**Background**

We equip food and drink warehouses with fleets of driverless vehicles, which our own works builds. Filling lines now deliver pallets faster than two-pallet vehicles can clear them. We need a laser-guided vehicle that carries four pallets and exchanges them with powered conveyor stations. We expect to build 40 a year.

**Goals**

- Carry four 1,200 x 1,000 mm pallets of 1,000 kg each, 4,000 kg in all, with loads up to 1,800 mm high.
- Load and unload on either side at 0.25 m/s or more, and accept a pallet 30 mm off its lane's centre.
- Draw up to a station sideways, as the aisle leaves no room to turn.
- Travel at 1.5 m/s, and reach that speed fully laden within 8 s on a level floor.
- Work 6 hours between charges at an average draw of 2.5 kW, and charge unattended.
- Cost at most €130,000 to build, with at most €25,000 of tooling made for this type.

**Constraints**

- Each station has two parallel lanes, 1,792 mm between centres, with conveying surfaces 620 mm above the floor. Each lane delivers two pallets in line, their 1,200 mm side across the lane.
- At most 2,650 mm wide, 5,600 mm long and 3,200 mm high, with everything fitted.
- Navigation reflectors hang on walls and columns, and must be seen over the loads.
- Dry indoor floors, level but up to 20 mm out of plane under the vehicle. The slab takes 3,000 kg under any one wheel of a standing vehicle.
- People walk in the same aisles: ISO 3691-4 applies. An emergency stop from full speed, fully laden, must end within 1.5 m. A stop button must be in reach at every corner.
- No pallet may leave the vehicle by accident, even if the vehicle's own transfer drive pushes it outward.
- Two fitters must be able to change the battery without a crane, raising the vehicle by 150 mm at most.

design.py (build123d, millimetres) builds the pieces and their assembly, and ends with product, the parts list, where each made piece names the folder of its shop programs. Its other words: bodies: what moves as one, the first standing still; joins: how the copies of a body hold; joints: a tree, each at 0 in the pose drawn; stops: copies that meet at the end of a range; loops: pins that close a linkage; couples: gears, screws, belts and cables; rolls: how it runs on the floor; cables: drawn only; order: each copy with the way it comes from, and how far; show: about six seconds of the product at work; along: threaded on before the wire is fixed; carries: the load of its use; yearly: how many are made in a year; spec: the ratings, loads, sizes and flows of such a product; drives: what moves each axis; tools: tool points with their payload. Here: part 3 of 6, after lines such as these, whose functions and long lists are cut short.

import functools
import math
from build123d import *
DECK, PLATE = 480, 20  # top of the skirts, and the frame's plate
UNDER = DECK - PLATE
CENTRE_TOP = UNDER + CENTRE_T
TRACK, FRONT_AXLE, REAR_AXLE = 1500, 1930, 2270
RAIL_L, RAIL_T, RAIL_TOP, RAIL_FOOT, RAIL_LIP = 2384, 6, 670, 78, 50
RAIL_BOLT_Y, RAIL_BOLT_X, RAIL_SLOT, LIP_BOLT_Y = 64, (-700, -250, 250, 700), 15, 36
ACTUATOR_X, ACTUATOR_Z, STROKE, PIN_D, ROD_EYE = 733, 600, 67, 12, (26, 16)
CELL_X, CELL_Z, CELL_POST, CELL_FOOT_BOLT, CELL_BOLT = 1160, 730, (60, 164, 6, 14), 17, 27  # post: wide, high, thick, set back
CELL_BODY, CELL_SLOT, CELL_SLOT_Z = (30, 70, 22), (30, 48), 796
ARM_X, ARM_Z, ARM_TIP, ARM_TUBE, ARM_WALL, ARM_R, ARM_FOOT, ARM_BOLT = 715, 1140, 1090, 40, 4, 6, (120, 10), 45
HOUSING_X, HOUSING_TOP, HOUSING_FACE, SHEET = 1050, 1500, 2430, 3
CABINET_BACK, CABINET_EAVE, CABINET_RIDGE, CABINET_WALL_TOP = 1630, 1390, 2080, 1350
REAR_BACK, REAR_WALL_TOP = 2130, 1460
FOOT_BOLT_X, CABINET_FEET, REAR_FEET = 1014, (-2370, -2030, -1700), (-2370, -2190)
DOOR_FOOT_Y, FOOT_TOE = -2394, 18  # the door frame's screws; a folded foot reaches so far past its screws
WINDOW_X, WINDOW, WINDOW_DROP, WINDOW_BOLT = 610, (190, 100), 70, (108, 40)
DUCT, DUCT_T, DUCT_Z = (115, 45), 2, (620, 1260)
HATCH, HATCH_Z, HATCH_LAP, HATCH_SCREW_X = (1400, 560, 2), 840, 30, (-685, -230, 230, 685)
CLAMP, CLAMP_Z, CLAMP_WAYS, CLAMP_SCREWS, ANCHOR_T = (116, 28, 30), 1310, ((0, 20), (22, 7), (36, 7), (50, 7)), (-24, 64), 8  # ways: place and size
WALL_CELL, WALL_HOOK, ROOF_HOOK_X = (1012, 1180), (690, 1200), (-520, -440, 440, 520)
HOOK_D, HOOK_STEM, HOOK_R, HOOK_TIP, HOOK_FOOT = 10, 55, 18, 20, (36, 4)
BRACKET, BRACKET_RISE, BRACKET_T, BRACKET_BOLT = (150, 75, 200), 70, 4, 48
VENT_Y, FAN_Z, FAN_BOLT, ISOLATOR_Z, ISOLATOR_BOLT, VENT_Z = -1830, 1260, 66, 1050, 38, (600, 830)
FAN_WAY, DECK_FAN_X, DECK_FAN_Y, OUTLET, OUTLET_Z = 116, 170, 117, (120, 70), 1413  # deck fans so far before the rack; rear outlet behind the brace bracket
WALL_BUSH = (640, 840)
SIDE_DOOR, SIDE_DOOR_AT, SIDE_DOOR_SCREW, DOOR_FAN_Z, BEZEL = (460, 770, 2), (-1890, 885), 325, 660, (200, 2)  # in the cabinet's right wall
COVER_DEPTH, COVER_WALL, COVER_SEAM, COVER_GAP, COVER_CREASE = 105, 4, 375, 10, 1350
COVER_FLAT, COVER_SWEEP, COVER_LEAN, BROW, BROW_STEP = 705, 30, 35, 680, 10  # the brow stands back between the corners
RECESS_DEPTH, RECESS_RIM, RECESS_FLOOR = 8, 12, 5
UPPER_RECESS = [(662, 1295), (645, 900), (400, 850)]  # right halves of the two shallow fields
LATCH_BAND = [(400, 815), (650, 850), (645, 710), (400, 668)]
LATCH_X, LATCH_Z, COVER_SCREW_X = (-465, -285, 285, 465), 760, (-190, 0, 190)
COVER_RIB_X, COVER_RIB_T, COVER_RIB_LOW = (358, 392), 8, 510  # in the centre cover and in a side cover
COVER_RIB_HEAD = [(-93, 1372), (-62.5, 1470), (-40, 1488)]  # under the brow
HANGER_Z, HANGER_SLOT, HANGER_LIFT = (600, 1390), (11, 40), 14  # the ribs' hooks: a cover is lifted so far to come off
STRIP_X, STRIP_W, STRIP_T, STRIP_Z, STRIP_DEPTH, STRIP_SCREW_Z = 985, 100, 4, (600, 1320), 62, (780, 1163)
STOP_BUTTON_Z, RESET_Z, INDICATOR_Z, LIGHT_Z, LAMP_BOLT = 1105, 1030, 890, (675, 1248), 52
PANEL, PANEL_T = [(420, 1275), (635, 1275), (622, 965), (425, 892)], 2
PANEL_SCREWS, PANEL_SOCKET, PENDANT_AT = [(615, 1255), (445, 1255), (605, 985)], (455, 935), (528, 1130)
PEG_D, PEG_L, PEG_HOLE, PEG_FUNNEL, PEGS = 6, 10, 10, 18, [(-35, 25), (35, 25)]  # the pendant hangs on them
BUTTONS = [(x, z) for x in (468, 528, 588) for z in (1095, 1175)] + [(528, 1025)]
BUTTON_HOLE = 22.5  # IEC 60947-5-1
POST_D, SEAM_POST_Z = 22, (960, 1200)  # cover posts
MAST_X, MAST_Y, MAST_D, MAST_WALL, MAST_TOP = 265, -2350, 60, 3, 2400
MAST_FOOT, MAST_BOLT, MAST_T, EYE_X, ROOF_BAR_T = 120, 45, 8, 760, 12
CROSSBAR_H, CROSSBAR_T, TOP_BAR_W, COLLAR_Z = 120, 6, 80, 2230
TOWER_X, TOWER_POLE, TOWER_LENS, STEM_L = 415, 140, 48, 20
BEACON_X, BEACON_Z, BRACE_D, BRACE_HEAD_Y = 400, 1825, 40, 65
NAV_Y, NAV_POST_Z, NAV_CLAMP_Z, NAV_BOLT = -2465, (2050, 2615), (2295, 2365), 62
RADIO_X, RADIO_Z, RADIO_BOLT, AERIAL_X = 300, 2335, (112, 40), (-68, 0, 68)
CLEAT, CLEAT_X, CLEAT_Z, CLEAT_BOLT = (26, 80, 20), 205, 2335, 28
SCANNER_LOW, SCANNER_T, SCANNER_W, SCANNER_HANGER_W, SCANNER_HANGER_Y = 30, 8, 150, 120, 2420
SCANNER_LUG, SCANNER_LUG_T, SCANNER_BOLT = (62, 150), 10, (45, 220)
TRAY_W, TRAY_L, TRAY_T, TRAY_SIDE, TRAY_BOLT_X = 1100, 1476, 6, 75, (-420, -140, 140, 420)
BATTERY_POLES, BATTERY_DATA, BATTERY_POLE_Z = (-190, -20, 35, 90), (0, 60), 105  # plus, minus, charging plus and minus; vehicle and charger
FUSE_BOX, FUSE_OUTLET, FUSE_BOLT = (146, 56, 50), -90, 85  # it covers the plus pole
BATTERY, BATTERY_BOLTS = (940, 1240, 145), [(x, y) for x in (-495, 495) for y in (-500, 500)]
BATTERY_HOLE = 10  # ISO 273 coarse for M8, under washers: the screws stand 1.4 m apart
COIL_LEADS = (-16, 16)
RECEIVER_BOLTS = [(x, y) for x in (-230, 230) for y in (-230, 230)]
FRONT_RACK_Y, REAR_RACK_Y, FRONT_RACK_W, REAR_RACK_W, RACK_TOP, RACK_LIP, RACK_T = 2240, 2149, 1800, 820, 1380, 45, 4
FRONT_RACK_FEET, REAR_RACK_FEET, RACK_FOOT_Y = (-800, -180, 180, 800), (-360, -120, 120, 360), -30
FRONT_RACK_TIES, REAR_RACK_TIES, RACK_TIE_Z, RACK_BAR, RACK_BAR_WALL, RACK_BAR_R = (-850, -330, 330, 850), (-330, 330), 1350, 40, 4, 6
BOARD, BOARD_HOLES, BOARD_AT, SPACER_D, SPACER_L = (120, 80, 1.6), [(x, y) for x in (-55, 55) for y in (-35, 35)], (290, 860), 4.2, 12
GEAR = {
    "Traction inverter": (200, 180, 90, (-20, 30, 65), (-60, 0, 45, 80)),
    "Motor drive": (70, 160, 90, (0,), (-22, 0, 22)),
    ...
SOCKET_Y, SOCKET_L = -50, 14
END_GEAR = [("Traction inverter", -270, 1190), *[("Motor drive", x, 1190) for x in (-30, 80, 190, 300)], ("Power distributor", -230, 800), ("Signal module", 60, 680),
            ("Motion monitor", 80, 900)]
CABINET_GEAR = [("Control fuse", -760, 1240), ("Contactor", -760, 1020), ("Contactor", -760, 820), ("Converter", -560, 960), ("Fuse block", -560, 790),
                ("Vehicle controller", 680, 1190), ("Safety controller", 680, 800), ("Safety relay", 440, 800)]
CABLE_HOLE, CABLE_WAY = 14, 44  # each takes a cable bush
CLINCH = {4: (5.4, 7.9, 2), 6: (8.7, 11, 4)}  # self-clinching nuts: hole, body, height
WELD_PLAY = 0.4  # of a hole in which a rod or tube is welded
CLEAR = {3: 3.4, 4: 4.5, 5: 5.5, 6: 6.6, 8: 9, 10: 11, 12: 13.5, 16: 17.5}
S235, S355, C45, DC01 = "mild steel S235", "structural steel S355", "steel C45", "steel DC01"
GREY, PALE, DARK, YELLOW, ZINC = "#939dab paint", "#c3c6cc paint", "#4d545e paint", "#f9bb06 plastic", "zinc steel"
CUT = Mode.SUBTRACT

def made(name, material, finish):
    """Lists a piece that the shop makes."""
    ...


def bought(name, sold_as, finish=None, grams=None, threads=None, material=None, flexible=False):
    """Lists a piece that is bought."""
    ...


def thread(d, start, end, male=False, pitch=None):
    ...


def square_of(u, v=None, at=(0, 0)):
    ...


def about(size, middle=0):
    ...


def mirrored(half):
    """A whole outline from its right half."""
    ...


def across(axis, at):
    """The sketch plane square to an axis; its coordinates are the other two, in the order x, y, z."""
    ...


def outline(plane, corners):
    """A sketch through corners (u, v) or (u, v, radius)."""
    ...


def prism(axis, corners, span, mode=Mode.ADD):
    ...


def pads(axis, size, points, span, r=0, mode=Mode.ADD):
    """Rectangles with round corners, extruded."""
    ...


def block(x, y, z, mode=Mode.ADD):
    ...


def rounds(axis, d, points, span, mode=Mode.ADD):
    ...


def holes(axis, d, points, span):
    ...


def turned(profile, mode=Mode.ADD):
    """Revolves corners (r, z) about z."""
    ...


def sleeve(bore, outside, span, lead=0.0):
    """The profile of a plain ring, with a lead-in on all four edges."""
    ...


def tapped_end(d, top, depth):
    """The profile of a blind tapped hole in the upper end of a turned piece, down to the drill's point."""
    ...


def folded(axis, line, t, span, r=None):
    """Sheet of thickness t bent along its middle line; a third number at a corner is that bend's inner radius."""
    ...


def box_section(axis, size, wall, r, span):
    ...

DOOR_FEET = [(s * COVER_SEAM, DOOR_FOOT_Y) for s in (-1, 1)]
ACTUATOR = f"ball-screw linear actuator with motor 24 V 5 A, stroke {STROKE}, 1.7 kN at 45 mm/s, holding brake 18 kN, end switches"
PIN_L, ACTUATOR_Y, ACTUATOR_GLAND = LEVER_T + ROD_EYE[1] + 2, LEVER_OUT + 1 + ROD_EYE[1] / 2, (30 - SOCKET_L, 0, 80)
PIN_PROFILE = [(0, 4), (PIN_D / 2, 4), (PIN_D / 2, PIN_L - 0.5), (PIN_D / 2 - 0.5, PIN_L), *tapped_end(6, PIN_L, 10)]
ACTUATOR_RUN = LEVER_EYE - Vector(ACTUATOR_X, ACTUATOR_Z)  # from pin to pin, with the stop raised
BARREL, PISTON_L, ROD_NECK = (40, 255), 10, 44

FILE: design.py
@made("Actuator pin", S355, ZINC)
def make_actuator_pin():
    """It stops short in its hole, and is plug-welded there from behind."""
    with BuildPart() as pin:
        turned(PIN_PROFILE)
    return pin.part


def rod_eye(neck):
    span = about(ROD_EYE[1])
    rounds("z", ROD_EYE[0], [(0, 0)], span)
    block(neck, about(20), span)
    holes("z", PIN_D + 0.1, [(0, 0)], span)


@bought("Actuator case", ACTUATOR, "#6f7883 paint", 4300)
def make_actuator_case():
    """z is its rear pin, and the rod points to +x."""
    with BuildPart() as case:
        rod_eye((0, 30))
        pads("x", (76, 148), [(0, 36)], (30, 85), 20)
        pads("x", (60, 60), [(0, 0)], (85, BARREL[1]), 14)
        rounds("x", 70, [(0, 72)], (85, 190))
        rounds("x", 14, [ACTUATOR_GLAND[1:]], (ACTUATOR_GLAND[0], 30))
        holes("x", 30.1, [(0, 0)], BARREL)
        holes("x", 40.1, [(0, 0)], (BARREL[0], BARREL[0] + STROKE + PISTON_L))
    return case.part


@bought("Actuator rod", ACTUATOR, "steel", 600)
def make_actuator_rod():
    tail = BARREL[0] - ACTUATOR_RUN.length
    with BuildPart() as rod:
        rod_eye((-ROD_NECK, 0))
        rounds("x", 30, [(0, 0)], (tail, -ROD_NECK))
        rounds("x", 40, [(0, 0)], (tail, tail + PISTON_L))
    return rod.part


@made("Photocell post", S235, GREY)
def make_photocell_post():
    """The photocell stands behind it, and looks through its window at the pallet's boards."""
    width, height, t, back = CELL_POST
    with BuildPart() as post:
        folded("x", [(RAIL_LIP, RAIL_TOP + t / 2), (back + t / 2, RAIL_TOP + t / 2), (back + t / 2, RAIL_TOP + height)], t, about(width))
        holes("z", CLEAR[6], [(s * CELL_FOOT_BOLT, LIP_BOLT_Y) for s in (-1, 1)], (RAIL_TOP, RAIL_TOP + t))
        holes("y", 4, [(0, CELL_Z + s * CELL_BOLT) for s in (-1, 1)], (back, back + t))
        pads("y", (30, 26), [(0, CELL_Z)], (back, back + t), 6, CUT)
        pads("y", CELL_SLOT, [(0, CELL_SLOT_Z)], (back, back + t), 6, CUT)
    return post.part


def photocell(screw):
    pads("y", CELL_BODY[:2], [(0, 0)], (-CELL_BODY[2], 0), 4)
    holes("y", CLEAR[screw], [(0, s * CELL_BOLT) for s in (-1, 1)], (-CELL_BODY[2], 0))


@bought("Edge photocell", "through-beam photocell 24 V PNP, sender or receiver", "#3a3f46 plastic", 60)
def make_edge_photocell():
    with BuildPart() as cell:
        photocell(4)
        rounds("y", 18, [(0, 0)], (-CELL_BODY[2] - 2, -CELL_BODY[2]))
    return cell.part


@bought("Docking sensor", "side-looking optical data transceiver 24 V for conveyor handshake", "#d9c22a plastic", 60)
def make_docking_sensor():
    """Its lens looks along +x, out of the vehicle's side toward the station."""
    with BuildPart() as cell:
        photocell(3)
        rounds("x", 18, [(-CELL_BODY[2] / 2, 0)], (0, CELL_BODY[0] / 2 + 2))
    return cell.part


# ================================================================ sensor arms between the lanes; +x outward
ARM_LOW, ARM_REACH, ARM_CAP, ARM_INLET, SENSOR_STEM = CENTRE_TOP + ARM_FOOT[1], ARM_TIP - ARM_X, 12, CENTRE_TOP + 60, 24


@made("Arm foot", S235, GREY)
def make_arm_foot():
    span = (CENTRE_TOP, ARM_LOW)
    with BuildPart() as foot:
        pads("z", (ARM_FOOT[0], ARM_FOOT[0]), [(0, 0)], span, 8)
        holes("z", CLEAR[8], square_of(ARM_BOLT), span)
    return foot.part


@made("Arm post", S235, GREY)
def make_arm_post():
    with BuildPart() as post:
        box_section("z", (ARM_TUBE, ARM_TUBE), ARM_WALL, ARM_R, (ARM_LOW, ARM_Z + ARM_TUBE))
        prism("y", [(-ARM_TUBE, ARM_Z + ARM_TUBE), (ARM_TUBE, ARM_Z - ARM_TUBE), (ARM_TUBE, ARM_Z + ARM_TUBE)], about(2 * ARM_TUBE), CUT)
        holes("x", CABLE_HOLE, [(0, ARM_INLET)], (-ARM_TUBE, 0))
    return post.part


@made("Arm beam", S235, GREY)
def make_arm_beam():
    with BuildPart() as beam:
        box_section("x", (ARM_TUBE, ARM_TUBE), ARM_WALL, ARM_R, (-ARM_TUBE, ARM_REACH))
        prism("y", [(-ARM_TUBE, ARM_TUBE), (ARM_TUBE, -ARM_TUBE), (-ARM_TUBE, -ARM_TUBE)], about(2 * ARM_TUBE), CUT)
    return beam.part


@made("Arm cap", S235, GREY)
def make_arm_cap():
    with BuildPart() as cap:
        pads("z", (ARM_TUBE + 12, ARM_TUBE + 12), [(0, 0)], (0, ARM_CAP), 6)
        holes("z", 12, [(0, 0)], (0, ARM_CAP))
    return cap.part


@bought("Load sensor", "laser distance sensor 24 V on swivel head with M12 stem", "#d99a1e plastic", 380, [thread(12, (0, 0, 0), (0, 0, -SENSOR_STEM), True)])
def make_load_sensor():
    with BuildPart() as sensor:
        turned([(0, -SENSOR_STEM), (6, -SENSOR_STEM), (6, 0), (16, 0), (16, 20), (0, 20)])
        with Locations((0, 0, 52)):
            Box(62, 50, 62, rotation=(0, 45, 0))
    return sensor.part


# ================================================================ yellow covers; y = 0 is the housing's face, they stand out to -y
COVER_LOW, COVER_DRAFT = DECK + 3, math.tan(math.radians(4))
FIELD_Y, STRIP_Y = RECESS_DEPTH - COVER_DEPTH, -STRIP_DEPTH
STRIP_LAMPS = (INDICATOR_Z, *LIGHT_Z)
LATCH_POST_L, STRIP_POST_L = -FIELD_Y - COVER_WALL, -STRIP_Y - COVER_WALL


def grown(corners, by):
    """A polygon whose sides are moved outward."""
    points = [Vector(*c) for c in corners]
    turn = math.copysign(1, sum(a.cross(b).Z for a, b in zip(points, points[1:] + points[:1])))
    out = []
    for before, point, after in zip(points[-1:] + points, points, points[1:] + points[:1]):
        a, b = (point - before).normalized(), (after - point).normalized()
        out.append(tuple(point + Vector(a.Y + b.Y, -a.X - b.X) * (turn * by / (1 + a.dot(b))))[:2])
    return out


@functools.cache
def cover_skin(inset, past=0):
    """The solid behind the three covers of one end, so far inside their outer face, and reaching past their rim."""

    def section(x, depth, back=0):
        rim, lean = past + 30, depth - COVER_LEAN - back
        corners = grown([(rim, COVER_LOW - rim * COVER_DRAFT), (-depth, COVER_LOW + depth * COVER_DRAFT), (-depth, COVER_CREASE), (-lean, HOUSING_TOP - lean * COVER_DRAFT), (rim, HOUSING_TOP + rim * COVER_DRAFT)], -inset)
        return outline(across("x", x), [(*c, r and r - inset) for c, r in zip(corners, (0, 26, 120, 30, 0))])

    def recess(corners, floor):
        bevel = inset * math.tan(math.radians(22.5))
        loft([outline(across("y", floor + inset - rise), [(*c, 10 + bevel + rise) for c in grown(corners, bevel + rise)]) for rise in (0, 40)], ruled=True, mode=CUT)
        cut = skin.edges(Select.NEW)
        fillet([e for e in cut if e.bounding_box().max.Y < floor + inset - 1], RECESS_RIM - inset)
        fillet(next(f for f in skin.faces().filter_by(Axis.Y) if f.is_inside((sum(c[0] for c in corners) / len(corners), floor + inset, sum(c[1] for c in corners) / len(corners)))).edges(), RECESS_FLOOR + inset)

    edge = HOUSING_X + 40
    swept = COVER_DEPTH - COVER_SWEEP * (edge - COVER_FLAT) / (HOUSING_X - COVER_FLAT)
    with BuildPart() as skin:
        loft([section(*station) for station in mirrored([(-edge, swept), (-COVER_FLAT, COVER_DEPTH), (-BROW, COVER_DEPTH, BROW_STEP)])], ruled=True)
        recess(mirrored(UPPER_RECESS), FIELD_Y)
        recess(mirrored(LATCH_BAND), FIELD_Y)
        for s in (-1, 1):  # the lamp strips' recesses are open to the side
            inner, outer = s * (STRIP_X - STRIP_W / 2 - 3), s * (HOUSING_X + 10)
            recess([(inner, STRIP_Z[0] - 4), (outer, STRIP_Z[0] - 4), (outer, STRIP_Z[1] + 16), (inner, STRIP_Z[1] + 4)], STRIP_Y)
        prism("z", mirrored([(HOUSING_X - inset - 150 * COVER_DRAFT, -150), (HOUSING_X - inset + past * COVER_DRAFT, past)]), (0, 2 * HOUSING_TOP), Mode.INTERSECT)
        ends = [face for face in skin.faces() if abs(face.normal_at().X) > 0.99]
        fillet([e for face in ends for e in face.edges() if e.center().Y < past - 1], 11 - inset)
    return skin.part


def cover(x):
    add(cover_skin(0))
    add(cover_skin(COVER_WALL, 10), mode=CUT)
    block(x, (-2 * COVER_DEPTH, -1), (0, 2 * HOUSING_TOP), Mode.INTERSECT)
    holes("y", 12, [(u, LATCH_Z) for u in LATCH_X if min(x) < u < max(x)], (-COVER_DEPTH, -20))  # wide, as the plastic grows with heat


def corner_cover(side):
    through = (-COVER_DEPTH, -20)
    cover((side * (COVER_SEAM + COVER_GAP / 2), side * (HOUSING_X + 10)))
    holes("y", 10, [(side * STRIP_X, z) for z in STRIP_SCREW_Z], through)
    holes("y", BUTTON_HOLE, [(side * STRIP_X, z) for z in (STOP_BUTTON_Z, RESET_Z)], through)
    holes("y", 11, [(side * STRIP_X, z) for z in STRIP_LAMPS], through)
    holes("y", 24, [(side * PANEL_SOCKET[0], PANEL_SOCKET[1])], through)
    holes("y", CLEAR[5], [(side * x, z) for x, z in PANEL_SCREWS] + [(side * STRIP_X, z + s * LAMP_BOLT) for z in STRIP_LAMPS for s in (-1, 1)], through)


@made("Centre cover", "ABS", YELLOW)
def make_centre_cover():
    with BuildPart() as part:
        cover(about(2 * COVER_SEAM - COVER_GAP))
        holes("y", 10, [(x, LATCH_Z) for x in COVER_SCREW_X], (-COVER_DEPTH, -20))
    return part.part


@made("Right cover", "ABS", YELLOW)
def make_right_cover():
    with BuildPart() as part:
        corner_cover(1)
    return part.part


@made("Left cover", "ABS", YELLOW)
def make_left_cover():
    with BuildPart() as part:
        corner_cover(-1)
    return part.part


@made("Control cover", "ABS", YELLOW)
def make_control_cover():
    with BuildPart() as part:
        corner_cover(-1)
        holes("y", BUTTON_HOLE, [(-x, z) for x, z in BUTTONS], (-COVER_DEPTH, -20))
    return part.part

@made("Cover rib", "ABS", "black plastic")
def make_cover_rib():
    """Glued behind a cover's seam edge. Its two hooks drop into slots of the door frame, and hold the cover's top and foot shut"""
    face, behind, drop = FIELD_Y + COVER_WALL, SHEET + 0.5, HANGER_LIFT - 2
    hooks = [corner for z in reversed(HANGER_Z) for corner in ((-1, z + 22), (behind + 12, z + 22, 4), (behind + 12, z - drop, 3), (behind + 3, z - drop), (behind, z - drop + 5), (behind, z + 0.5), (-1, z + 0.5))]
    with BuildPart() as rib:
        prism("x", [(face, COVER_RIB_LOW), *COVER_RIB_HEAD, (-1, COVER_RIB_HEAD[-1][1]), *hooks, (-1, COVER_RIB_LOW)], about(COVER_RIB_T))
    return rib.part


def panel(socket=CABLE_HOLE):
    span = about(PANEL_T)
    prism("y", [(*c, 10) for c in PANEL], span)
    holes("y", CLEAR[5], PANEL_SCREWS, span)
    holes("y", socket, [PANEL_SOCKET], span)


@made("Blank panel", DC01, PALE)
def make_blank_panel():
    with BuildPart() as part:
        panel()
    return part.part


@made("Pendant panel", DC01, PALE)
def make_pendant_panel():
    with BuildPart() as part:
        panel(12.5)
        holes("y", PEG_D, [(PENDANT_AT[0] + u, PENDANT_AT[1] + v) for u, v in PEGS], about(PANEL_T))
    return part.part


@made("Button panel", DC01, PALE)
def make_button_panel():
    with BuildPart() as part:
        panel()
        holes("y", BUTTON_HOLE, BUTTONS, about(PANEL_T))
    return part.part


@made("Lamp strip", S235, "#a9a5a3 paint")
def make_lamp_strip():
    span = (-STRIP_T, 0)
    with BuildPart() as strip:
        pads("y", (STRIP_W, STRIP_Z[1] - STRIP_Z[0]), [(0, sum(STRIP_Z) / 2)], span, 10)
        holes("y", CLEAR[6], [(0, z) for z in STRIP_SCREW_Z], span)
        holes("y", BUTTON_HOLE, [(0, STOP_BUTTON_Z), (0, RESET_Z)], span)
        holes("y", 11, [(0, z) for z in STRIP_LAMPS], span)
        holes("y", 4, [(0, z + s * LAMP_BOLT) for z in STRIP_LAMPS for s in (-1, 1)], span)
    return strip.part


def post_profile(length, d):
    return [(0, 0), (POST_D / 2, 0), (POST_D / 2, length - 0.5), (POST_D / 2 - 0.5, length), *tapped_end(d, length, 20)]


LATCH_POST_PROFILE, STRIP_POST_PROFILE = post_profile(LATCH_POST_L, 8), post_profile(STRIP_POST_L, 6)


@made("Latch post", S235, GREY)
def make_latch_post():
    with BuildPart() as post:
        turned(LATCH_POST_PROFILE)
    return post.part


@made("Strip post", S235, GREY)
def make_strip_post():
    with BuildPart() as post:
        turned(STRIP_POST_PROFILE)
    return post.part


# ---------------------------------------------------------------- what the covers carry; z = 0 is the face that it sits on, +z outward
@bought("Latch", "screw latch M8 with flat wing handle", "#2a1d1a plastic", 60, [thread(8, (0, 0, 0), (0, 0, -20), True)])
def make_latch():
    with BuildPart() as latch:
        pads("z", (92, 32), [(0, 0)], (0, 9), 8)
        pads("z", (70, 14), [(0, 0)], (6, 9), 5, CUT)
        rounds("z", 8, [(0, 0)], (-20, 0))
    return latch.part


def button_neck():
    rounds("z", 22, [(0, 0)], (-22, 0))
    rounds("z", 19, [(0, 0)], (-42, -22))


NECK = [thread(22, (0, 0, 0), (0, 0, -22), True, 1.5)]


@bought("Stop button", "emergency stop button 22 mm, two break contacts 24 V", "#b3161b plastic", 60, NECK)
def make_stop_button():
    with BuildPart() as button:
        turned([(0, 0), (22, 0), (22, 4), (13, 6), (13, 18), (20, 18), (20, 30, 8), (0, 32)])
        button_neck()
    return button.part


@bought("Push button", "lit push button 22 mm 24 V", "#4a4f57 plastic", 25, NECK)
def make_push_button():
    with BuildPart() as button:
        turned([(0, 0), (14.5, 0), (14.5, 9, 2), (11, 9), (11, 7), (0, 7)])
        button_neck()
    return button.part


@bought("Button nut", "knurled lock ring M22x1.5 for panel buttons", "black plastic", 3, [thread(22, (0, 0, 0), (0, 0, 7), pitch=1.5)])
def make_button_nut():
    with BuildPart() as nut:
        turned(sleeve(22, 30, (0, 7)))
    return nut.part


def flat_lamp(width, r, dome):
    ears = [(0, s * LAMP_BOLT) for s in (-1, 1)]
    pads("z", (width, 132), [(0, 0)], (0, 9), r)
    pads("z", (width - 12, 84), [(0, 0)], (9, 9 + dome), r - 6)
    holes("z", CLEAR[4], ears, (0, 9))


@bought("Indicator", "amber LED direction indicator 24 V 3 W", "#b8560f plastic", 70)
def make_indicator():
    with BuildPart() as lamp:
        flat_lamp(40, 18, 8)
    return lamp.part


@bought("Corner light", "white LED running light with sounder 24 V 4 W", "#d5d6da plastic", 130)
def make_corner_light():
    with BuildPart() as lamp:
        flat_lamp(90, 10, 3)
        pads("z", (8, 64), [(16 * k, 0) for k in (-1.5, -0.5, 0.5, 1.5)], (9, 12), 3, CUT)  # the sounder's grille
    return lamp.part


PENDANT = "round hand pendant 24 V with touch screen"
MAGNET = (40, 5)  # holds the pendant on its two pegs


@bought("Pendant peg", f"STUD M{PEG_D}x{PEG_L}")
def make_pendant_peg():
    with BuildPart() as peg:
        turned([(0, 0), (PEG_D / 2, 0), (PEG_D / 2, PEG_L - 0.6), (PEG_D / 2 - 0.6, PEG_L), (0, PEG_L)])
    return peg.part


@bought("Cord gland", "GLAND M12")
def make_cord_gland():
    with BuildPart() as gland:
        turned([(2.6, -8), (6, -8), (6, 5.5), (8.4, 5.5), (8.4, 16), (6, 22), (2.6, 22)])
        hexagon_nut(12, 15, 3.5)
    return gland.part


@bought("Pendant magnet", f"MAGNET {MAGNET[0]}x{MAGNET[1]}")
def make_pendant_magnet():
    with BuildPart() as magnet:
        rounds("z", MAGNET[0], [(0, 0)], (0, MAGNET[1]))
    return magnet.part


@bought("Pendant", PENDANT, "#23262c plastic", 1150)
def make_pendant():
    with BuildPart() as pendant:
        turned([(0, MAGNET[1]), (MAGNET[0] / 2 + 0.05, MAGNET[1]), (MAGNET[0] / 2 + 0.05, 0), (60, 0), (75, 18), (114, 24, 8), (114, 62, 14), (88, 62, 3), (84, 52), (0, 52)])
        with Locations(*[Pos(x, y - (PEG_HOLE - PEG_D) / 2) * Rot(180, 0, 0) for x, y in PEGS]):  # wide and funnelled, so that it neither jams nor misses
            CounterSinkHole(PEG_HOLE / 2, PEG_FUNNEL / 2, PEG_L, 90)
    return pendant.part


@bought("Pendant screen", PENDANT, "#aab0c0 plastic", 100)
def make_pendant_screen():
    with BuildPart() as screen:
        pads("z", (130, 100), [(0, 0)], (52, 57), 10)
    return screen.part


# ================================================================ cabinet and rear housing
HALF_SHEET = SHEET / 2
ROOF_Z, INSIDE_FACE = HOUSING_TOP - HALF_SHEET, SHEET - HOUSING_FACE
CABINET_ROOF = [(-HOUSING_FACE, ROOF_Z), (-CABINET_RIDGE, ROOF_Z, 600), (-CABINET_BACK - HALF_SHEET, CABINET_EAVE, 6), (-CABINET_BACK - HALF_SHEET, CABINET_WALL_TOP)]
REAR_ROOF = [(-HOUSING_FACE, ROOF_Z), (-REAR_BACK - HALF_SHEET, ROOF_Z, 6), (-REAR_BACK - HALF_SHEET, REAR_WALL_TOP)]
MAST_BOLTS = [p for s in (-1, 1) for p in square_of(MAST_BOLT, at=(s * MAST_X, MAST_Y))]
MAST_AXES, EYES = [(s * MAST_X, MAST_Y) for s in (-1, 1)], [(s * EYE_X, MAST_Y) for s in (-1, 1)]
FAN_BOLTS, ISOLATOR_BOLTS = square_of(FAN_BOLT), square_of(ISOLATOR_BOLT)
HATCH_SCREWS = [(x, HATCH_Z + s * (HATCH[1] - HATCH_LAP) / 2) for x in HATCH_SCREW_X for s in (-1, 1)]
SIDE_DOOR_SCREWS = [(SIDE_DOOR_AT[0] + s * (SIDE_DOOR[0] - HATCH_LAP) / 2, SIDE_DOOR_AT[1] + k * SIDE_DOOR_SCREW) for s in (-1, 1) for k in (-1, 0, 1)]
SIDE_DOOR_FACE = HOUSING_X + SIDE_DOOR[2]
BEZEL_FACE = SIDE_DOOR_FACE + BEZEL[1]
BRACE_FOOT_Y, BRACE_FOOT_T = BRACKET[1] / 2 - 3, 8
REAR_RACK_BAR_T = REAR_RACK_Y - RACK_T - REAR_BACK - SHEET


def roof(line):
    span = (HOUSING_TOP - SHEET, HOUSING_TOP)
    folded("x", line, SHEET, (-HOUSING_X, HOUSING_X))
    holes("z", CLEAR[8], MAST_BOLTS, span)
    holes("z", CABLE_WAY, MAST_AXES, span)
    holes("z", CLEAR[12], EYES, span)


def side_wall(side, roof_line, back, feet):
    """Its top edge follows the roof's inside; its foot is folded inward."""
    x, rear = side * (HOUSING_X - HALF_SHEET), -back - SHEET
    folded("y", [(x, HOUSING_TOP), (x, DECK + HALF_SHEET), (side * (FOOT_BOLT_X - FOOT_TOE), DECK + HALF_SHEET)], SHEET, (INSIDE_FACE, rear))
    line = grown([(-HOUSING_FACE - 50, ROOF_Z), *[p[:2] for p in roof_line[1:-1]], (roof_line[-1][0], 0), (-HOUSING_FACE - 50, 0)], -HALF_SHEET)
    prism("x", [(*c, r) for c, r in zip(line, [0, *[p[2] for p in roof_line[1:-1]], 0, 0])], (-HOUSING_X, HOUSING_X), Mode.INTERSECT)
    holes("z", CLEAR[10], [(side * FOOT_BOLT_X, y) for y in feet], (DECK, DECK + SHEET))


def fan_seat(z, screw_hole, span):
    pads("x", (FAN_WAY, FAN_WAY), [(VENT_Y, z)], span, 6, CUT)
    holes("x", screw_hole, square_of(FAN_BOLT, at=(VENT_Y, z)), span)


def back_wall(back, top):
    span = (-back - SHEET, -back)
    block((-HOUSING_X, HOUSING_X), span, (DECK, top))
    pads("y", WINDOW, [(s * WINDOW_X, top - WINDOW_DROP) for s in (-1, 1)], span, 8, CUT)
    holes("y", 3, [p for s in (-1, 1) for p in square_of(*WINDOW_BOLT, at=(s * WINDOW_X, top - WINDOW_DROP))], span)
    holes("y", 3, [(s * WALL_CELL[0], WALL_CELL[1] + t * CELL_BOLT) for s in (-1, 1) for t in (-1, 1)], span)


@made("Cabinet roof", S235, GREY)
def make_cabinet_roof():
    with BuildPart() as part:
        roof(CABINET_ROOF)
    return part.part


@made("Rear roof", S235, GREY)
def make_rear_roof():
    with BuildPart() as part:
        roof(REAR_ROOF)
    return part.part


@made("Cabinet left wall", S235, GREY)
def make_cabinet_left_wall():
    span = (-HOUSING_X, SHEET - HOUSING_X)
    with BuildPart() as wall:
        side_wall(-1, CABINET_ROOF, CABINET_BACK, CABINET_FEET)
        fan_seat(FAN_Z, CLINCH[4][0], span)
        pads("x", (220, 8), [(VENT_Y, z + 18 * k) for z in VENT_Z for k in (-1, 0, 1)], span, 3.5, CUT)
        holes("x", 62, [(VENT_Y, ISOLATOR_Z)], span)
        holes("x", CLINCH[4][0], square_of(ISOLATOR_BOLT, at=(VENT_Y, ISOLATOR_Z)), span)
    return wall.part


@made("Cabinet right wall", S235, GREY)
def make_cabinet_right_wall():
    span = (HOUSING_X - SHEET, HOUSING_X)
    with BuildPart() as wall:
        side_wall(1, CABINET_ROOF, CABINET_BACK, CABINET_FEET)
        pads("x", (SIDE_DOOR[0] - 2 * HATCH_LAP, SIDE_DOOR[1] - 2 * HATCH_LAP), [SIDE_DOOR_AT], span, 30, CUT)
        holes("x", CLINCH[6][0], SIDE_DOOR_SCREWS, span)
    return wall.part


@made("Side door", DC01, DARK)
def make_side_door():
    span = (HOUSING_X, SIDE_DOOR_FACE)
    with BuildPart() as door:
        pads("x", SIDE_DOOR[:2], [SIDE_DOOR_AT], span, 12)
        holes("x", CLEAR[6], SIDE_DOOR_SCREWS, span)
        fan_seat(DOOR_FAN_Z, CLINCH[4][0], span)
    return door.part


@made("Fan bezel", DC01, PALE)
def make_fan_bezel():
    span = (SIDE_DOOR_FACE, BEZEL_FACE)
    with BuildPart() as bezel:
        pads("x", (BEZEL[0], BEZEL[0]), [(VENT_Y, DOOR_FAN_Z)], span, 10)
        fan_seat(DOOR_FAN_Z, CLEAR[4], span)
    return bezel.part


@made("Rear left wall", S235, GREY)
def make_rear_left_wall():
    with BuildPart() as wall:
        side_wall(1, REAR_ROOF, REAR_BACK, REAR_FEET)
    return wall.part


@made("Rear right wall", S235, GREY)
def make_rear_right_wall():
    with BuildPart() as wall:
        side_wall(-1, REAR_ROOF, REAR_BACK, REAR_FEET)
    return wall.part


@made("Cabinet back wall", S235, GREY)
def make_cabinet_back_wall():
    span = (-CABINET_BACK - SHEET, -CABINET_BACK)
    with BuildPart() as wall:
        back_wall(CABINET_BACK, CABINET_WALL_TOP)
        pads("y", (HATCH[0] - 2 * HATCH_LAP, HATCH[1] - 2 * HATCH_LAP), [(0, HATCH_Z)], span, 30, CUT)
        holes("y", CLINCH[6][0], HATCH_SCREWS, span)
    return wall.part


@made("Hatch", DC01, GREY)
def make_hatch():
    """The way to the front wheels' motors and the rocker's bearings, which stand behind the rack"""
    span = (0, HATCH[2])
    with BuildPart() as hatch:
        pads("y", HATCH[:2], [(0, HATCH_Z)], span, 12)
        holes("y", CLEAR[6], HATCH_SCREWS, span)
    return hatch.part


@made("Rear inner wall", S235, GREY)
def make_rear_inner_wall():
    span = (-REAR_BACK - SHEET, -REAR_BACK)
    with BuildPart() as wall:
        back_wall(REAR_BACK, REAR_WALL_TOP)
        pads("y", OUTLET, [(0, OUTLET_Z)], span, 8, CUT)  # the cooling air leaves here, down through the brace bracket
        holes("y", CABLE_WAY, [WALL_BUSH], span)
    return wall.part


@made("Door frame", S235, DARK)
def make_door_frame():
    """Stands behind the three covers, on the folded feet of its two mullions. Its outer openings run down to the deck, which leaves the slewing bearings' screws free"""
    span, mullion, post = (-HOUSING_FACE, INSIDE_FACE), 60, STRIP_X - 40
    upper, rail_low = (LATCH_Z + 40, HOUSING_TOP - 60), LATCH_Z - 40
    face, sole = HALF_SHEET - HOUSING_FACE, DECK + HALF_SHEET
    with BuildPart() as frame:
        block((-HOUSING_X, HOUSING_X), span, (DECK, HOUSING_TOP - SHEET))
        for low, high in ((DECK + 45, rail_low), upper):
            pads("y", (2 * COVER_SEAM - mullion, high - low), [(0, (low + high) / 2)], span, 20, CUT)
        for low, high in ((DECK - 45, rail_low), upper):
            pads("y", (post - COVER_SEAM - mullion / 2, high - low), [(s * (post + COVER_SEAM + mullion / 2) / 2, (low + high) / 2) for s in (-1, 1)], span, 20, CUT)
        pads("y", HANGER_SLOT, [(s * x, z + HANGER_SLOT[1] / 2) for s in (-1, 1) for x in COVER_RIB_X for z in HANGER_Z], span, 1, CUT)
        block(about(2 * COVER_SEAM + mullion), span, (DECK, DECK + 3 * SHEET), CUT)  # relief for the bends
        for x, y in DOOR_FEET:
            folded("x", [(face, DECK + 3 * SHEET), (face, sole), (y + FOOT_TOE, sole)], SHEET, about(mullion, x))
        holes("z", CLEAR[10], DOOR_FEET, (DECK, DECK + SHEET))
    return frame.part


@made("Cabinet rack bar", S235, GREY)
def make_cabinet_rack_bar():
    """Spans the cabinet, and holds the top of its rack"""
    with BuildPart() as bar:
        box_section("x", (RACK_BAR, RACK_BAR), RACK_BAR_WALL, RACK_BAR_R, (SHEET - HOUSING_X, HOUSING_X - SHEET))
        holes("y", 6, [(x, 0) for x in FRONT_RACK_TIES], (-RACK_BAR, 0))
    return bar.part


@made("Rear rack bar", S235, GREY)
def make_rear_rack_bar():
    """Lies on the rear inner wall, and holds the top of the rear rack"""
    span = (0, REAR_RACK_BAR_T)
    with BuildPart() as bar:
        pads("y", (2 * REAR_RACK_TIES[-1] + RACK_BAR, RACK_BAR), [(0, 0)], span, 5)
        holes("y", 6, [(x, 0) for x in REAR_RACK_TIES], span)
    return bar.part


@made("Roof bar", S235, GREY)
def make_roof_bar():
    """Carries the mast, and the eyes that lift the housing alone"""
    span = (HOUSING_TOP - SHEET - ROOF_BAR_T, HOUSING_TOP - SHEET)
    with BuildPart() as bar:
        pads("z", (2 * HOUSING_X - 40, MAST_FOOT + 10), [(0, MAST_Y)], span, 6)
        holes("z", 8, MAST_BOLTS, span)
        holes("z", CABLE_WAY, MAST_AXES, span)
        holes("z", 12, EYES, span)
    return bar.part


@made("Wall duct", S235, GREY)
def make_wall_duct():
    side, face = (DUCT[0] - DUCT_T) / 2, DUCT[1] - DUCT_T / 2
    with BuildPart() as duct:
        folded("z", [(-side, 0), (-side, face), (side, face), (side, 0)], DUCT_T, DUCT_Z)
    return duct.part


@made("Brace bracket", S235, GREY)
def make_brace_bracket():
    """y = 0 is the wall, z = 0 the seat of the brace."""
    side, face, t = (BRACKET[0] - BRACKET_T) / 2, BRACKET[1] - BRACKET_T / 2, BRACKET_T
    with BuildPart() as bracket:
        folded("z", [(-side, 0), (-side, face), (side, face), (side, 0)], t, (-BRACKET[2], -3 * t))
        folded("x", [(face, -BRACKET[2]), (face, -t / 2), (4, -t / 2)], t, about(BRACKET[0] - 6 * t))
        holes("z", CLEAR[8], [(s * BRACKET_BOLT, BRACE_FOOT_Y) for s in (-1, 1)], (-t, 0))
    return bracket.part


@made("Hook", S235, GREY)
def make_hook():
    with BuildPart() as hook:
        with BuildLine(Plane.XZ) as path:
            Line((0, 0), (0, HOOK_STEM))
            ThreePointArc((0, HOOK_STEM), (HOOK_R, HOOK_STEM + HOOK_R), (2 * HOOK_R, HOOK_STEM))
            Line((2 * HOOK_R, HOOK_STEM), (2 * HOOK_R, HOOK_STEM - HOOK_TIP))
        with BuildSketch():
            Circle(HOOK_D / 2)
        sweep(path=path.line)
    return hook.part


@made("Hook foot", S235, GREY)
def make_hook_foot():
    with BuildPart() as foot:
        pads("z", (HOOK_FOOT[0], HOOK_FOOT[0]), [(0, 0)], (0, HOOK_FOOT[1]), 8)
        holes("z", HOOK_D + WELD_PLAY, [(0, 0)], (0, HOOK_FOOT[1]))
    return foot.part


@bought("Cable entry", "brush cable entry plate 236 x 120", "black plastic", 260)
def make_cable_entry():
    with BuildPart() as entry:
        pads("y", (2 * WINDOW_BOLT[0] + 20, WINDOW[1] + 20), [(0, 0)], (-8, 0), 8)
        pads("y", (130, 22), [(0, 0)], (-8, 0), 6, CUT)  # where the cables part the bristles
        holes("y", CLEAR[3], square_of(*WINDOW_BOLT), (-8, 0))
    return entry.part


def grommet(hole, bore):
    turned([(bore / 2, -5), (hole / 2 - 0.5, -5), (hole / 2 + 0.3, -4), (hole / 2 + 0.3, 0), (hole / 2 + 3, 0), (hole / 2 + 3, 2.5, 1), (bore / 2, 2.5)])


@bought("Cable bush", f"rubber grommet for a hole of {CABLE_HOLE}", "black rubber", material="rubber EPDM")
def make_cable_bush():
    with BuildPart() as bush:
        grommet(CABLE_HOLE, 8)
    return bush.part


@bought("Wide cable bush", f"rubber grommet for a hole of {CABLE_WAY}", "black rubber", material="rubber EPDM")
def make_wide_cable_bush():
    with BuildPart() as bush:
        grommet(CABLE_WAY, 36)
    return bush.part


@bought("Blind bush", f"closed rubber grommet for a hole of {CABLE_WAY}", "black rubber", material="rubber EPDM")
def make_blind_bush():
    with BuildPart() as bush:
        grommet(CABLE_WAY, 0)
    return bush.part


@made("Cable anchor", S235, GREY)
def make_cable_anchor():
    """Holds the traction motor's cables over the steering axis, at x = 0, so that they twist below it"""
    span = (CLAMP[1] / 2, CLAMP[1] / 2 + ANCHOR_T)
    with BuildPart() as bar:
        block((TRACK / 2 + SHEET - HOUSING_X, CLAMP_SCREWS[1] + 16), span, about(50))
        holes("y", 6, [(x, 0) for x in CLAMP_SCREWS], span)
    return bar.part


@bought("Cable clamp", "split strain-relief clamp for one cable of 20 and three of 7", "black plastic", 90)
def make_cable_clamp():
    """Its two halves are drawn as one"""
    with BuildPart() as clamp:
        pads("z", CLAMP[:2], [(sum(CLAMP_SCREWS) / 2, 0)], about(CLAMP[2]), 4)
        for x, d in CLAMP_WAYS:
            holes("z", d + 0.1, [(x, 0)], about(CLAMP[2]))
        holes("y", CLEAR[6], [(x, 0) for x in CLAMP_SCREWS], about(CLAMP[1]))
    return clamp.part


@bought("Lifting eye", "eye bolt DIN 580 M12", ZINC, 180, [thread(12, (0, 0, 0), (0, 0, -20), True)])
def make_lifting_eye():
    with BuildPart() as eye:
        turned([(0, -20), (6, -20), (6, 0), (15, 0), (15, 4), (9, 11), (0, 11)])
        with Locations((0, 0, 28)):
            Torus(21, 6, rotation=(0, 90, 0))
    return eye.part


@bought("Filter fan", "filter fan 24 V 6 W 60 m3/h, 150 x 150, with finger guard", "#30343a plastic", 520)
def make_filter_fan():
    """Two in each end's deck blow up across the rack's gear; the two in the cabinet's sides draw out."""
    with BuildPart() as fan:
        pads("z", (150, 150), [(0, 0)], (0, 8), 6)
        pads("z", (114, 114), [(0, 0)], (-45, 0), 6)
        pads("z", (104, 8), [(0, 14 * k) for k in range(-3, 4)], (-45, 8), 0, CUT)
        holes("z", CLEAR[4], FAN_BOLTS, (0, 8))
    return fan.part


@bought("Isolator", "battery isolator switch 48 V 400 A, lockable", "#a3261f plastic", 450)
def make_isolator():
    with BuildPart() as switch:
        pads("z", (92, 92), [(0, 0)], (0, 8), 6)
        rounds("z", 50, [(0, 0)], (8, 18))
        pads("z", (64, 16), [(0, 0)], (18, 36), 6)
        rounds("z", 60, [(0, 0)], (-55, 0))
        rounds("z", 18, [(0, -18), (0, 18)], (-55 - SOCKET_L, -55))
        holes("z", CLEAR[4], ISOLATOR_BOLTS, (0, 8))
    return switch.part


# ================================================================ masts; y = 0 is the plane of the two posts
MAST_LOW, BAR_TOP = HOUSING_TOP + MAST_T, MAST_TOP + MAST_T
NAV_REACH, NAV_TOP = NAV_Y - MAST_Y, NAV_POST_Z[1] + MAST_T
MAST_OUTLETS = (BEACON_Z - 45, MAST_TOP - 45)
NAV_BOLTS, RADIO_BOLTS, CLEAT_BOLTS = square_of(NAV_BOLT), square_of(*RADIO_BOLT), square_of(CLEAT_X, CLEAT_BOLT, (0, CLEAT_Z))


def brace_line(back, wall_top):
    """A brace's foot, its length and its lean from upright."""
    foot = Vector(0, BRACE_FOOT_Y - back, wall_top + BRACKET_RISE + BRACE_FOOT_T)
    run = Vector(0, MAST_Y + BRACE_HEAD_Y, MAST_TOP) - foot
    return foot, run.length, math.degrees(math.atan2(-run.Y, run.Z))


FRONT_BRACE, REAR_BRACE = brace_line(CABINET_BACK, CABINET_WALL_TOP), brace_line(REAR_BACK, REAR_WALL_TOP)


@made("Mast foot", S235, GREY)
def make_mast_foot():
    span = (HOUSING_TOP, MAST_LOW)
    with BuildPart() as foot:
        pads("z", (MAST_FOOT, MAST_FOOT), [(0, 0)], span, 12)
        holes("z", CLEAR[8], square_of(MAST_BOLT), span)
        holes("z", CABLE_WAY, [(0, 0)], span)
    return foot.part


@made("Mast post", S235, GREY)
def make_mast_post():
    with BuildPart() as post:
        turned(sleeve(MAST_D - 2 * MAST_WALL, MAST_D, (MAST_LOW, MAST_TOP)))
        holes("x", CABLE_HOLE, [(0, z) for z in MAST_OUTLETS], (0, MAST_D))
    return post.part


@made("Mast collar", S235, GREY)
def make_mast_collar():
    with BuildPart() as collar:
        pads("z", (MAST_D + 50, MAST_D + 30), [(0, 0)], (0, MAST_T), 20)
        holes("z", MAST_D + WELD_PLAY, [(0, 0)], (0, MAST_T))
    return collar.part


@made("Beacon arm", S235, GREY)
def make_beacon_arm():
    reach, span = BEACON_X - MAST_X, (-MAST_T, 0)
    with BuildPart() as arm:
        pads("z", (reach + 90, 90), [(reach / 2, 0)], span, 44)
        holes("z", MAST_D + WELD_PLAY, [(0, 0)], span)
        holes("z", 16, [(reach, 0)], span)
    return arm.part


@made("Top bar", S235, GREY)
def make_top_bar():
    span = (MAST_TOP, BAR_TOP)
    with BuildPart() as bar:
        pads("z", (2 * TOWER_X + 50, 44), [(0, 0)], span, 20)
        pads("z", (2 * MAST_X + 80, TOP_BAR_W), [(0, 0)], span, 12)
        pads("z", (110, 120), [(0, 50)], span, 12)  # tongue for the brace
        holes("z", CABLE_WAY, [(s * MAST_X, 0) for s in (-1, 1)], span)
        holes("z", 16, [(s * TOWER_X, 0) for s in (-1, 1)], span)
    return bar.part


@made("Crossbar", S235, GREY)
def make_crossbar():
    with BuildPart() as web:
        block((MAST_D / 2 - MAST_X, MAST_X - MAST_D / 2), about(CROSSBAR_T), (MAST_TOP - CROSSBAR_H, MAST_TOP))
        holes("y", 5, CLEAT_BOLTS, about(CROSSBAR_T))
    return web.part


@bought("Cable cleat", "polypropylene cable cleat 80 x 26 x 20", "black plastic", 35)
def make_cable_cleat():
    with BuildPart() as cleat:
        pads("y", CLEAT[:2], [(0, 0)], (0, CLEAT[2]), 5)
        holes("x", 12, [(CLEAT[2] / 2, 0)], about(CLEAT[0]))
        holes("y", CLEAR[5], [(0, s * CLEAT_BOLT) for s in (-1, 1)], (0, CLEAT[2]))
    return cleat.part


def brace(length, lean):
    """A tube along z with two parallel mitres."""
    slope = MAST_D * math.tan(math.radians(lean))
    turned(sleeve(BRACE_D - 2 * MAST_WALL, BRACE_D, (-MAST_D, length + MAST_D)))
    prism("x", [(-MAST_D, slope), (MAST_D, -slope), (MAST_D, length - slope), (-MAST_D, length + slope)], about(2 * MAST_D), Mode.INTERSECT)


@made("Front brace", S235, GREY)
def make_front_brace():
    with BuildPart() as tube:
        brace(*FRONT_BRACE[1:])
    return tube.part


@made("Rear brace", S235, GREY)
def make_rear_brace():
    with BuildPart() as tube:
        brace(*REAR_BRACE[1:])
    return tube.part


@made("Brace foot", S235, GREY)
def make_brace_foot():
    span = (-BRACE_FOOT_T, 0)
    with BuildPart() as foot:
        pads("z", (BRACKET[0] - 24, 62), [(0, 0)], span, 8)
        holes("z", CLEAR[8], [(s * BRACKET_BOLT, 0) for s in (-1, 1)], span)
        holes("z", 14, [(0, 0)], span)  # drain
    return foot.part


@made("Scanner post clamp", S235, GREY)
def make_scanner_post_clamp():
    with BuildPart() as clamp:
        prism("z", mirrored([(48, NAV_REACH - 48, 44), (48, -CROSSBAR_T / 2)]), (0, MAST_T))
        holes("z", MAST_D + WELD_PLAY, [(0, NAV_REACH)], (0, MAST_T))
    return clamp.part


@made("Scanner post", S235, GREY)
def make_scanner_post():
    with BuildPart() as post:
        turned(sleeve(MAST_D - 2 * MAST_WALL, MAST_D, NAV_POST_Z))
    return post.part


@made("Scanner table", S235, PALE)
def make_scanner_table():
    span = (NAV_POST_Z[1], NAV_TOP)
    with BuildPart() as table:
        pads("z", (2 * NAV_BOLT + 28, 2 * NAV_BOLT + 28), [(0, 0)], span, 10)
        holes("z", 6, NAV_BOLTS, span)
    return table.part


@made("Radio plate", S235, GREY)
def make_radio_plate():
    span = (-CROSSBAR_T, 0)
    with BuildPart() as plate:
        pads("y", (2 * RADIO_BOLT[0] + 24, 2 * (BAR_TOP - RADIO_Z)), [(0, 0)], span, 6)
        holes("y", 5, RADIO_BOLTS, span)
    return plate.part


@bought("Navigation scanner", "360 degree navigation laser scanner 24 V 36 W, class 1, Ethernet", "#22252b plastic", 2400)
def make_navigation_scanner():
    with BuildPart() as scanner:
        pads("z", (2 * NAV_BOLT + 18, 2 * NAV_BOLT + 18), [(0, 0)], (0, 10), 8)
        pads("z", (108, 108), [(0, 0)], (10, 150), 20)
        turned([(0, 150), (46, 150), (46, 165), (41, 168), (41, 222, 8), (0, 222)])
        rounds("x", 16, [(0, 35)], (-54 - SOCKET_L, -54))
        holes("z", CLEAR[6], NAV_BOLTS, (0, 10))
    return scanner.part


RADIO = "wireless client 2.4 and 5 GHz 24 V with three aerials"


@bought("Radio", RADIO, "#66717f paint", 1500)
def make_radio():
    with BuildPart() as radio:
        pads("y", (2 * RADIO_BOLT[0] + 16, 104), [(0, 0)], (-4, 0), 6)
        pads("y", (204, 116), [(0, 0)], (-66, -4), 12)
        rounds("z", 16, [(-60, -35)], (-58 - SOCKET_L, -58))
        holes("y", CLEAR[5], RADIO_BOLTS, (-4, 0))
    return radio.part


@bought("Aerial", RADIO, "black plastic", 25)
def make_aerial():
    with BuildPart() as aerial:
        turned([(0, 0), (9, 0), (9, 30), (7, 34), (6, 150, 4), (0, 150)])
    return aerial.part


TOWER = "signal tower 24 V LED, two tiers of 2 W, on pole with M16 stem"
STEM = [thread(16, (0, 0, 0), (0, 0, -STEM_L), True)]


@bought("Tower pole", TOWER, "#d3d5d9 plastic", 150, STEM)
def make_tower_pole():
    with BuildPart() as pole:
        turned([(0, -STEM_L), (8, -STEM_L), (8, 0), (19, 0), (19, 8), (15, 12), (15, TOWER_POLE - 26), (27, TOWER_POLE - 16), (27, TOWER_POLE), (0, TOWER_POLE)])
    return pole.part


def tower_lens(crown):
    turned([(0, 0), (27, 0), (27, TOWER_LENS, crown), (0, TOWER_LENS)])


@bought("Green lens", TOWER, "#35d98a plastic", 60)
def make_green_lens():
    with BuildPart() as lens:
        tower_lens(0)
    return lens.part


@bought("Red lens", TOWER, "#9c1616 plastic", 60)
def make_red_lens():
    with BuildPart() as lens:
        tower_lens(0)
    return lens.part


@bought("Amber lens", TOWER, "#f0b62a plastic", 60)
def make_amber_lens():
    with BuildPart() as lens:
        tower_lens(10)
    return lens.part


@bought("Beacon", "red flashing LED beacon 24 V 4 W with M16 stem", "#a5122a plastic", 320, STEM)
def make_beacon():
    with BuildPart() as beacon:
        turned([(0, -STEM_L), (8, -STEM_L), (8, 0), (50, 0), (50, 28), (46, 30), (40, 125, 24), (0, 125)])
    return beacon.part


# ================================================================ safety scanners; y = 0 is the face that the bracket is screwed to
SAFETY_SCANNER = "safety laser scanner 270 degrees 24 V 6 W, switched field sets, two OSSD outputs"
SCANNER_LUGS = [(s * SCANNER_LUG[0], SCANNER_LUG[1]) for s in (-1, 1)]
SCANNER_HEAD, SCANNER_TOP, SCANNER_AXIS = 102, 197, -SCANNER_T - 53


@made("Scanner guard", S235, PALE)
def make_scanner_guard():
    half, tip = SCANNER_T / 2, -114
    with BuildPart() as guard:
        folded("x", [(-half, SCANNER_BOLT[1] + 20), (-half, SCANNER_LOW + half), (tip, SCANNER_LOW + half)], SCANNER_T, about(SCANNER_W), 10)
        prism("z", mirrored([(SCANNER_W / 2, tip, 68), (SCANNER_W / 2, 10)]), (0, UNDER), Mode.INTERSECT)
        holes("y", CLEAR[8], [(s * SCANNER_BOLT[0], SCANNER_BOLT[1]) for s in (-1, 1)], (-SCANNER_T, 0))
        holes("y", 6, SCANNER_LUGS, (-SCANNER_T, 0))
    return guard.part


@bought("Safety scanner", SAFETY_SCANNER, "#e8c412 plastic", 950)
def make_safety_scanner():
    lugs = (-SCANNER_T - SCANNER_LUG_T, -SCANNER_T)
    with BuildPart() as scanner:
        prism("z", mirrored([(51, -SCANNER_T - 105, 45), (51, -SCANNER_T)]), (SCANNER_HEAD, SCANNER_TOP))
        pads("y", (2 * SCANNER_LUG[0] + 18, 30), [(0, SCANNER_LUG[1])], lugs, 4)
        rounds("z", 16, [(0, SCANNER_AXIS)], (SCANNER_TOP, SCANNER_TOP + SOCKET_L))
        holes("y", CLEAR[6], SCANNER_LUGS, lugs)
    return scanner.part


@bought("Scanner window", SAFETY_SCANNER, "black plastic", 250)
def make_scanner_window():
    with BuildPart() as window:
        turned([(0, SCANNER_HEAD - 56), (40, SCANNER_HEAD - 56, 4), (48, SCANNER_HEAD), (0, SCANNER_HEAD)])
    return window.part


# ================================================================ electrics; on a rack y = 0 is its face
def gear_bolts(kind, at=(0, 0)):
    width, height = GEAR[kind][:2]
    corners = square_of(width / 2 + 9, height / 2 - 12, at)
    return corners if width > 150 else [corners[0], corners[3]]


def control_gear(kind, fins=0, socket=18):
    width, height, depth, top, bottom = GEAR[kind]
    pads("y", (width + 34, height), [(0, 0)], (-4, 0), 4)
    pads("y", (width, height), [(0, 0)], (-depth, -4), 6)
    if fins:
        pads("y", (5, height), [((k - (fins - 1) / 2) * (width - 30) / (fins - 1), 0) for k in range(fins)], (-depth, 14 - depth), mode=CUT)
    for sockets, span in ((top, (height / 2, height / 2 + SOCKET_L)), (bottom, (-height / 2 - SOCKET_L, -height / 2))):
        if sockets:
            rounds("z", socket, [(x, SOCKET_Y) for x in sockets], span)
    holes("y", CLEAR[4], gear_bolts(kind), (-4, 0))


def rack(width, feet, ties, gear):
    half, span = RACK_T / 2, (0, RACK_T)
    side = width / 2 - half
    folded("z", [(-side, -RACK_LIP), (-side, half), (side, half), (side, -RACK_LIP)], RACK_T, (DECK + 4 * RACK_T, RACK_TOP))
    folded("x", [(half, RACK_TOP), (half, DECK + half), (-RACK_LIP, DECK + half)], RACK_T, about(width - 8 * RACK_T))
    holes("z", CLEAR[8], [(x, RACK_FOOT_Y) for x in feet], (DECK, DECK + RACK_T))
    holes("y", CLEAR[6], [(x, RACK_TIE_Z) for x in ties], span)
    holes("y", 4, [p for kind, *at in gear for p in gear_bolts(kind, at)], span)
    holes("y", SPACER_D, [(BOARD_AT[0] + x, BOARD_AT[1] + z) for x, z in BOARD_HOLES], span)


@made("Cabinet rack", "galvanised steel DX51D", ZINC)
def make_cabinet_rack():
    with BuildPart() as part:
        rack(FRONT_RACK_W, FRONT_RACK_FEET, FRONT_RACK_TIES, END_GEAR + CABINET_GEAR)
    return part.part


@made("Rear rack", "galvanised steel DX51D", ZINC)
def make_rear_rack():
    with BuildPart() as part:
        rack(REAR_RACK_W, REAR_RACK_FEET, REAR_RACK_TIES, END_GEAR)
    return part.part


@made("Lamp board", "FR4", "green")
def make_lamp_board():
    with BuildPart() as board:
        pads("z", BOARD[:2], [(0, 0)], (0, BOARD[2]))
        holes("z", 3.2, BOARD_HOLES, (0, BOARD[2]))
    return board.part


@bought("Board spacer", f"STANDOFF M3x{SPACER_L}")
def make_board_spacer():
    with BuildPart() as spacer:
        turned(sleeve(3, SPACER_D, (0, SPACER_L)))
    return spacer.part


FUSE_AT = ((BATTERY_POLES[0] + FUSE_OUTLET) / 2, BATTERY_POLE_Z)

FUSE_BOLTS = [(FUSE_AT[0] + s * FUSE_BOLT, BATTERY_POLE_Z) for s in (-1, 1)]


@bought("Battery", "lithium iron phosphate battery 48 V 375 Ah with management, protection, thermistors, plugs, and 160 A fuse and contactor on its charging poles", "#27425f paint", 235000,
        [thread(6, (-BATTERY[0] / 2, *p), (12 - BATTERY[0] / 2, *p)) for p in FUSE_BOLTS])
def make_battery():
    with BuildPart() as battery:
        pads("z", (BATTERY[0] + 90, BATTERY[1] - 100), [(0, 0)], (0, 8), 8)
        pads("z", BATTERY[:2], [(0, 0)], (0, BATTERY[2]), 15)
        rounds("x", 30, [(y, BATTERY_POLE_Z) for y in BATTERY_POLES], (-BATTERY[0] / 2 - SOCKET_L, 0))
        rounds("x", 18, [(y, BATTERY_POLE_Z) for y in BATTERY_DATA], (0, BATTERY[0] / 2 + SOCKET_L))
        holes("z", BATTERY_HOLE, BATTERY_BOLTS, (0, 8))
        holes("x", 6, FUSE_BOLTS, (-BATTERY[0] / 2, 14 - BATTERY[0] / 2))
    return battery.part


@bought("Main fuse", "sealed battery terminal fuse box with 300 A 80 V fuse, breaks 20 kA", "black plastic", 650)
def make_main_fuse():
    """It sits on the battery's plus pole, so that no lead lies before it."""
    wall = -BATTERY[0] / 2
    face = wall - FUSE_BOX[2]
    with BuildPart() as box:
        pads("x", FUSE_BOX[:2], [FUSE_AT], (face, wall), 6)
        pads("x", (2 * FUSE_BOLT + 20, 30), [FUSE_AT], (wall - 6, wall), 6)
        rounds("x", 26, [(FUSE_OUTLET, BATTERY_POLE_Z)], (face - SOCKET_L, face))
        holes("x", 30, [(BATTERY_POLES[0], BATTERY_POLE_Z)], (wall - SOCKET_L, wall))
        holes("x", CLEAR[6], FUSE_BOLTS, (wall - 6, wall))
    return box.part


@bought("Charge receiver", "induction charging receiver coil 48 V 6 kW, potted", "black plastic", 24000)
def make_charge_receiver():
    with BuildPart() as coil:
        pads("z", (500, 500), [(0, 0)], (-8, 0), 15)
        pads("z", (430, 430), [(0, 0)], (-65, -8), 50)
        rounds("z", 26, [(x, 0) for x in COIL_LEADS], (0, TRAY_T + SOCKET_L))
        holes("z", CLEAR[8], RECEIVER_BOLTS, (-8, 0))
    return coil.part


@bought("Traction inverter", "AC traction inverter 48 V 350 A peak, CAN, safe torque off, 24 V brake output", "#3b4048 paint", 3600)
def make_traction_inverter():
    with BuildPart() as unit:
        control_gear("Traction inverter", fins=9, socket=30)
    return unit.part


@bought("Motor drive", "servo drive 48 V 25 A, 60 A peak, CAN, safe torque off, 24 V brake output", "#3b4048 paint", 950)
def make_motor_drive():
    with BuildPart() as unit:
        control_gear("Motor drive", fins=4)
    return unit.part


@bought("Power distributor", "two-pole distribution block 48 V 400 A, with a 200 A and four 40 A fused outputs", "#55595f plastic", 1400)
def make_power_distributor():
    with BuildPart() as unit:
        control_gear("Power distributor", socket=26)
    return unit.part


@bought("Signal module", "CAN safety input and output module 24 V with fused terminals", "#c9ccd1 plastic", 700)
def make_signal_module():
    with BuildPart() as unit:
        control_gear("Signal module")
    return unit.part


@bought("Control fuse", "feed-through fuse holder 48 V 400 A with a 20 A fuse on its control tap", "black plastic", 350)
def make_control_fuse():
    with BuildPart() as unit:
        control_gear("Control fuse")
    return unit.part


@bought("Contactor", "DC contactor 48 V 400 A, 24 V coil, mirror contact and precharge resistor", "black plastic", 1300)
def make_contactor():
    with BuildPart() as unit:
        control_gear("Contactor")
    return unit.part


@bought("Converter", "isolated DC converter 48 V to 24 V 600 W", "aluminium", 1500)
def make_converter():
    with BuildPart() as unit:
        control_gear("Converter", fins=6)
    return unit.part


@bought("Fuse block", "two-pole distribution block 24 V 30 A, five outputs fused 2, 4, 15, 15 and 2 A", "black plastic", 250)
def make_fuse_block():
    with BuildPart() as unit:
        control_gear("Fuse block")
    return unit.part


@bought("Safety relay", "safety relay 24 V 16 A, two force-guided contacts in series, with feedback", "#e8c412 plastic", 350)
def make_safety_relay():
    with BuildPart() as unit:
        control_gear("Safety relay")
    return unit.part


@bought("Vehicle controller", "vehicle controller 24 V 25 W with CAN and Ethernet switch", "#2d5f9a paint", 2400)
def make_vehicle_controller():
    with BuildPart() as unit:
        control_gear("Vehicle controller", fins=10)
    return unit.part


@bought("Safety controller", "safety PLC 24 V, two channels, with contactor outputs and scanner field switching", "#e8c412 plastic", 1300)
def make_safety_controller():
    with BuildPart() as unit:
        control_gear("Safety controller")
    return unit.part
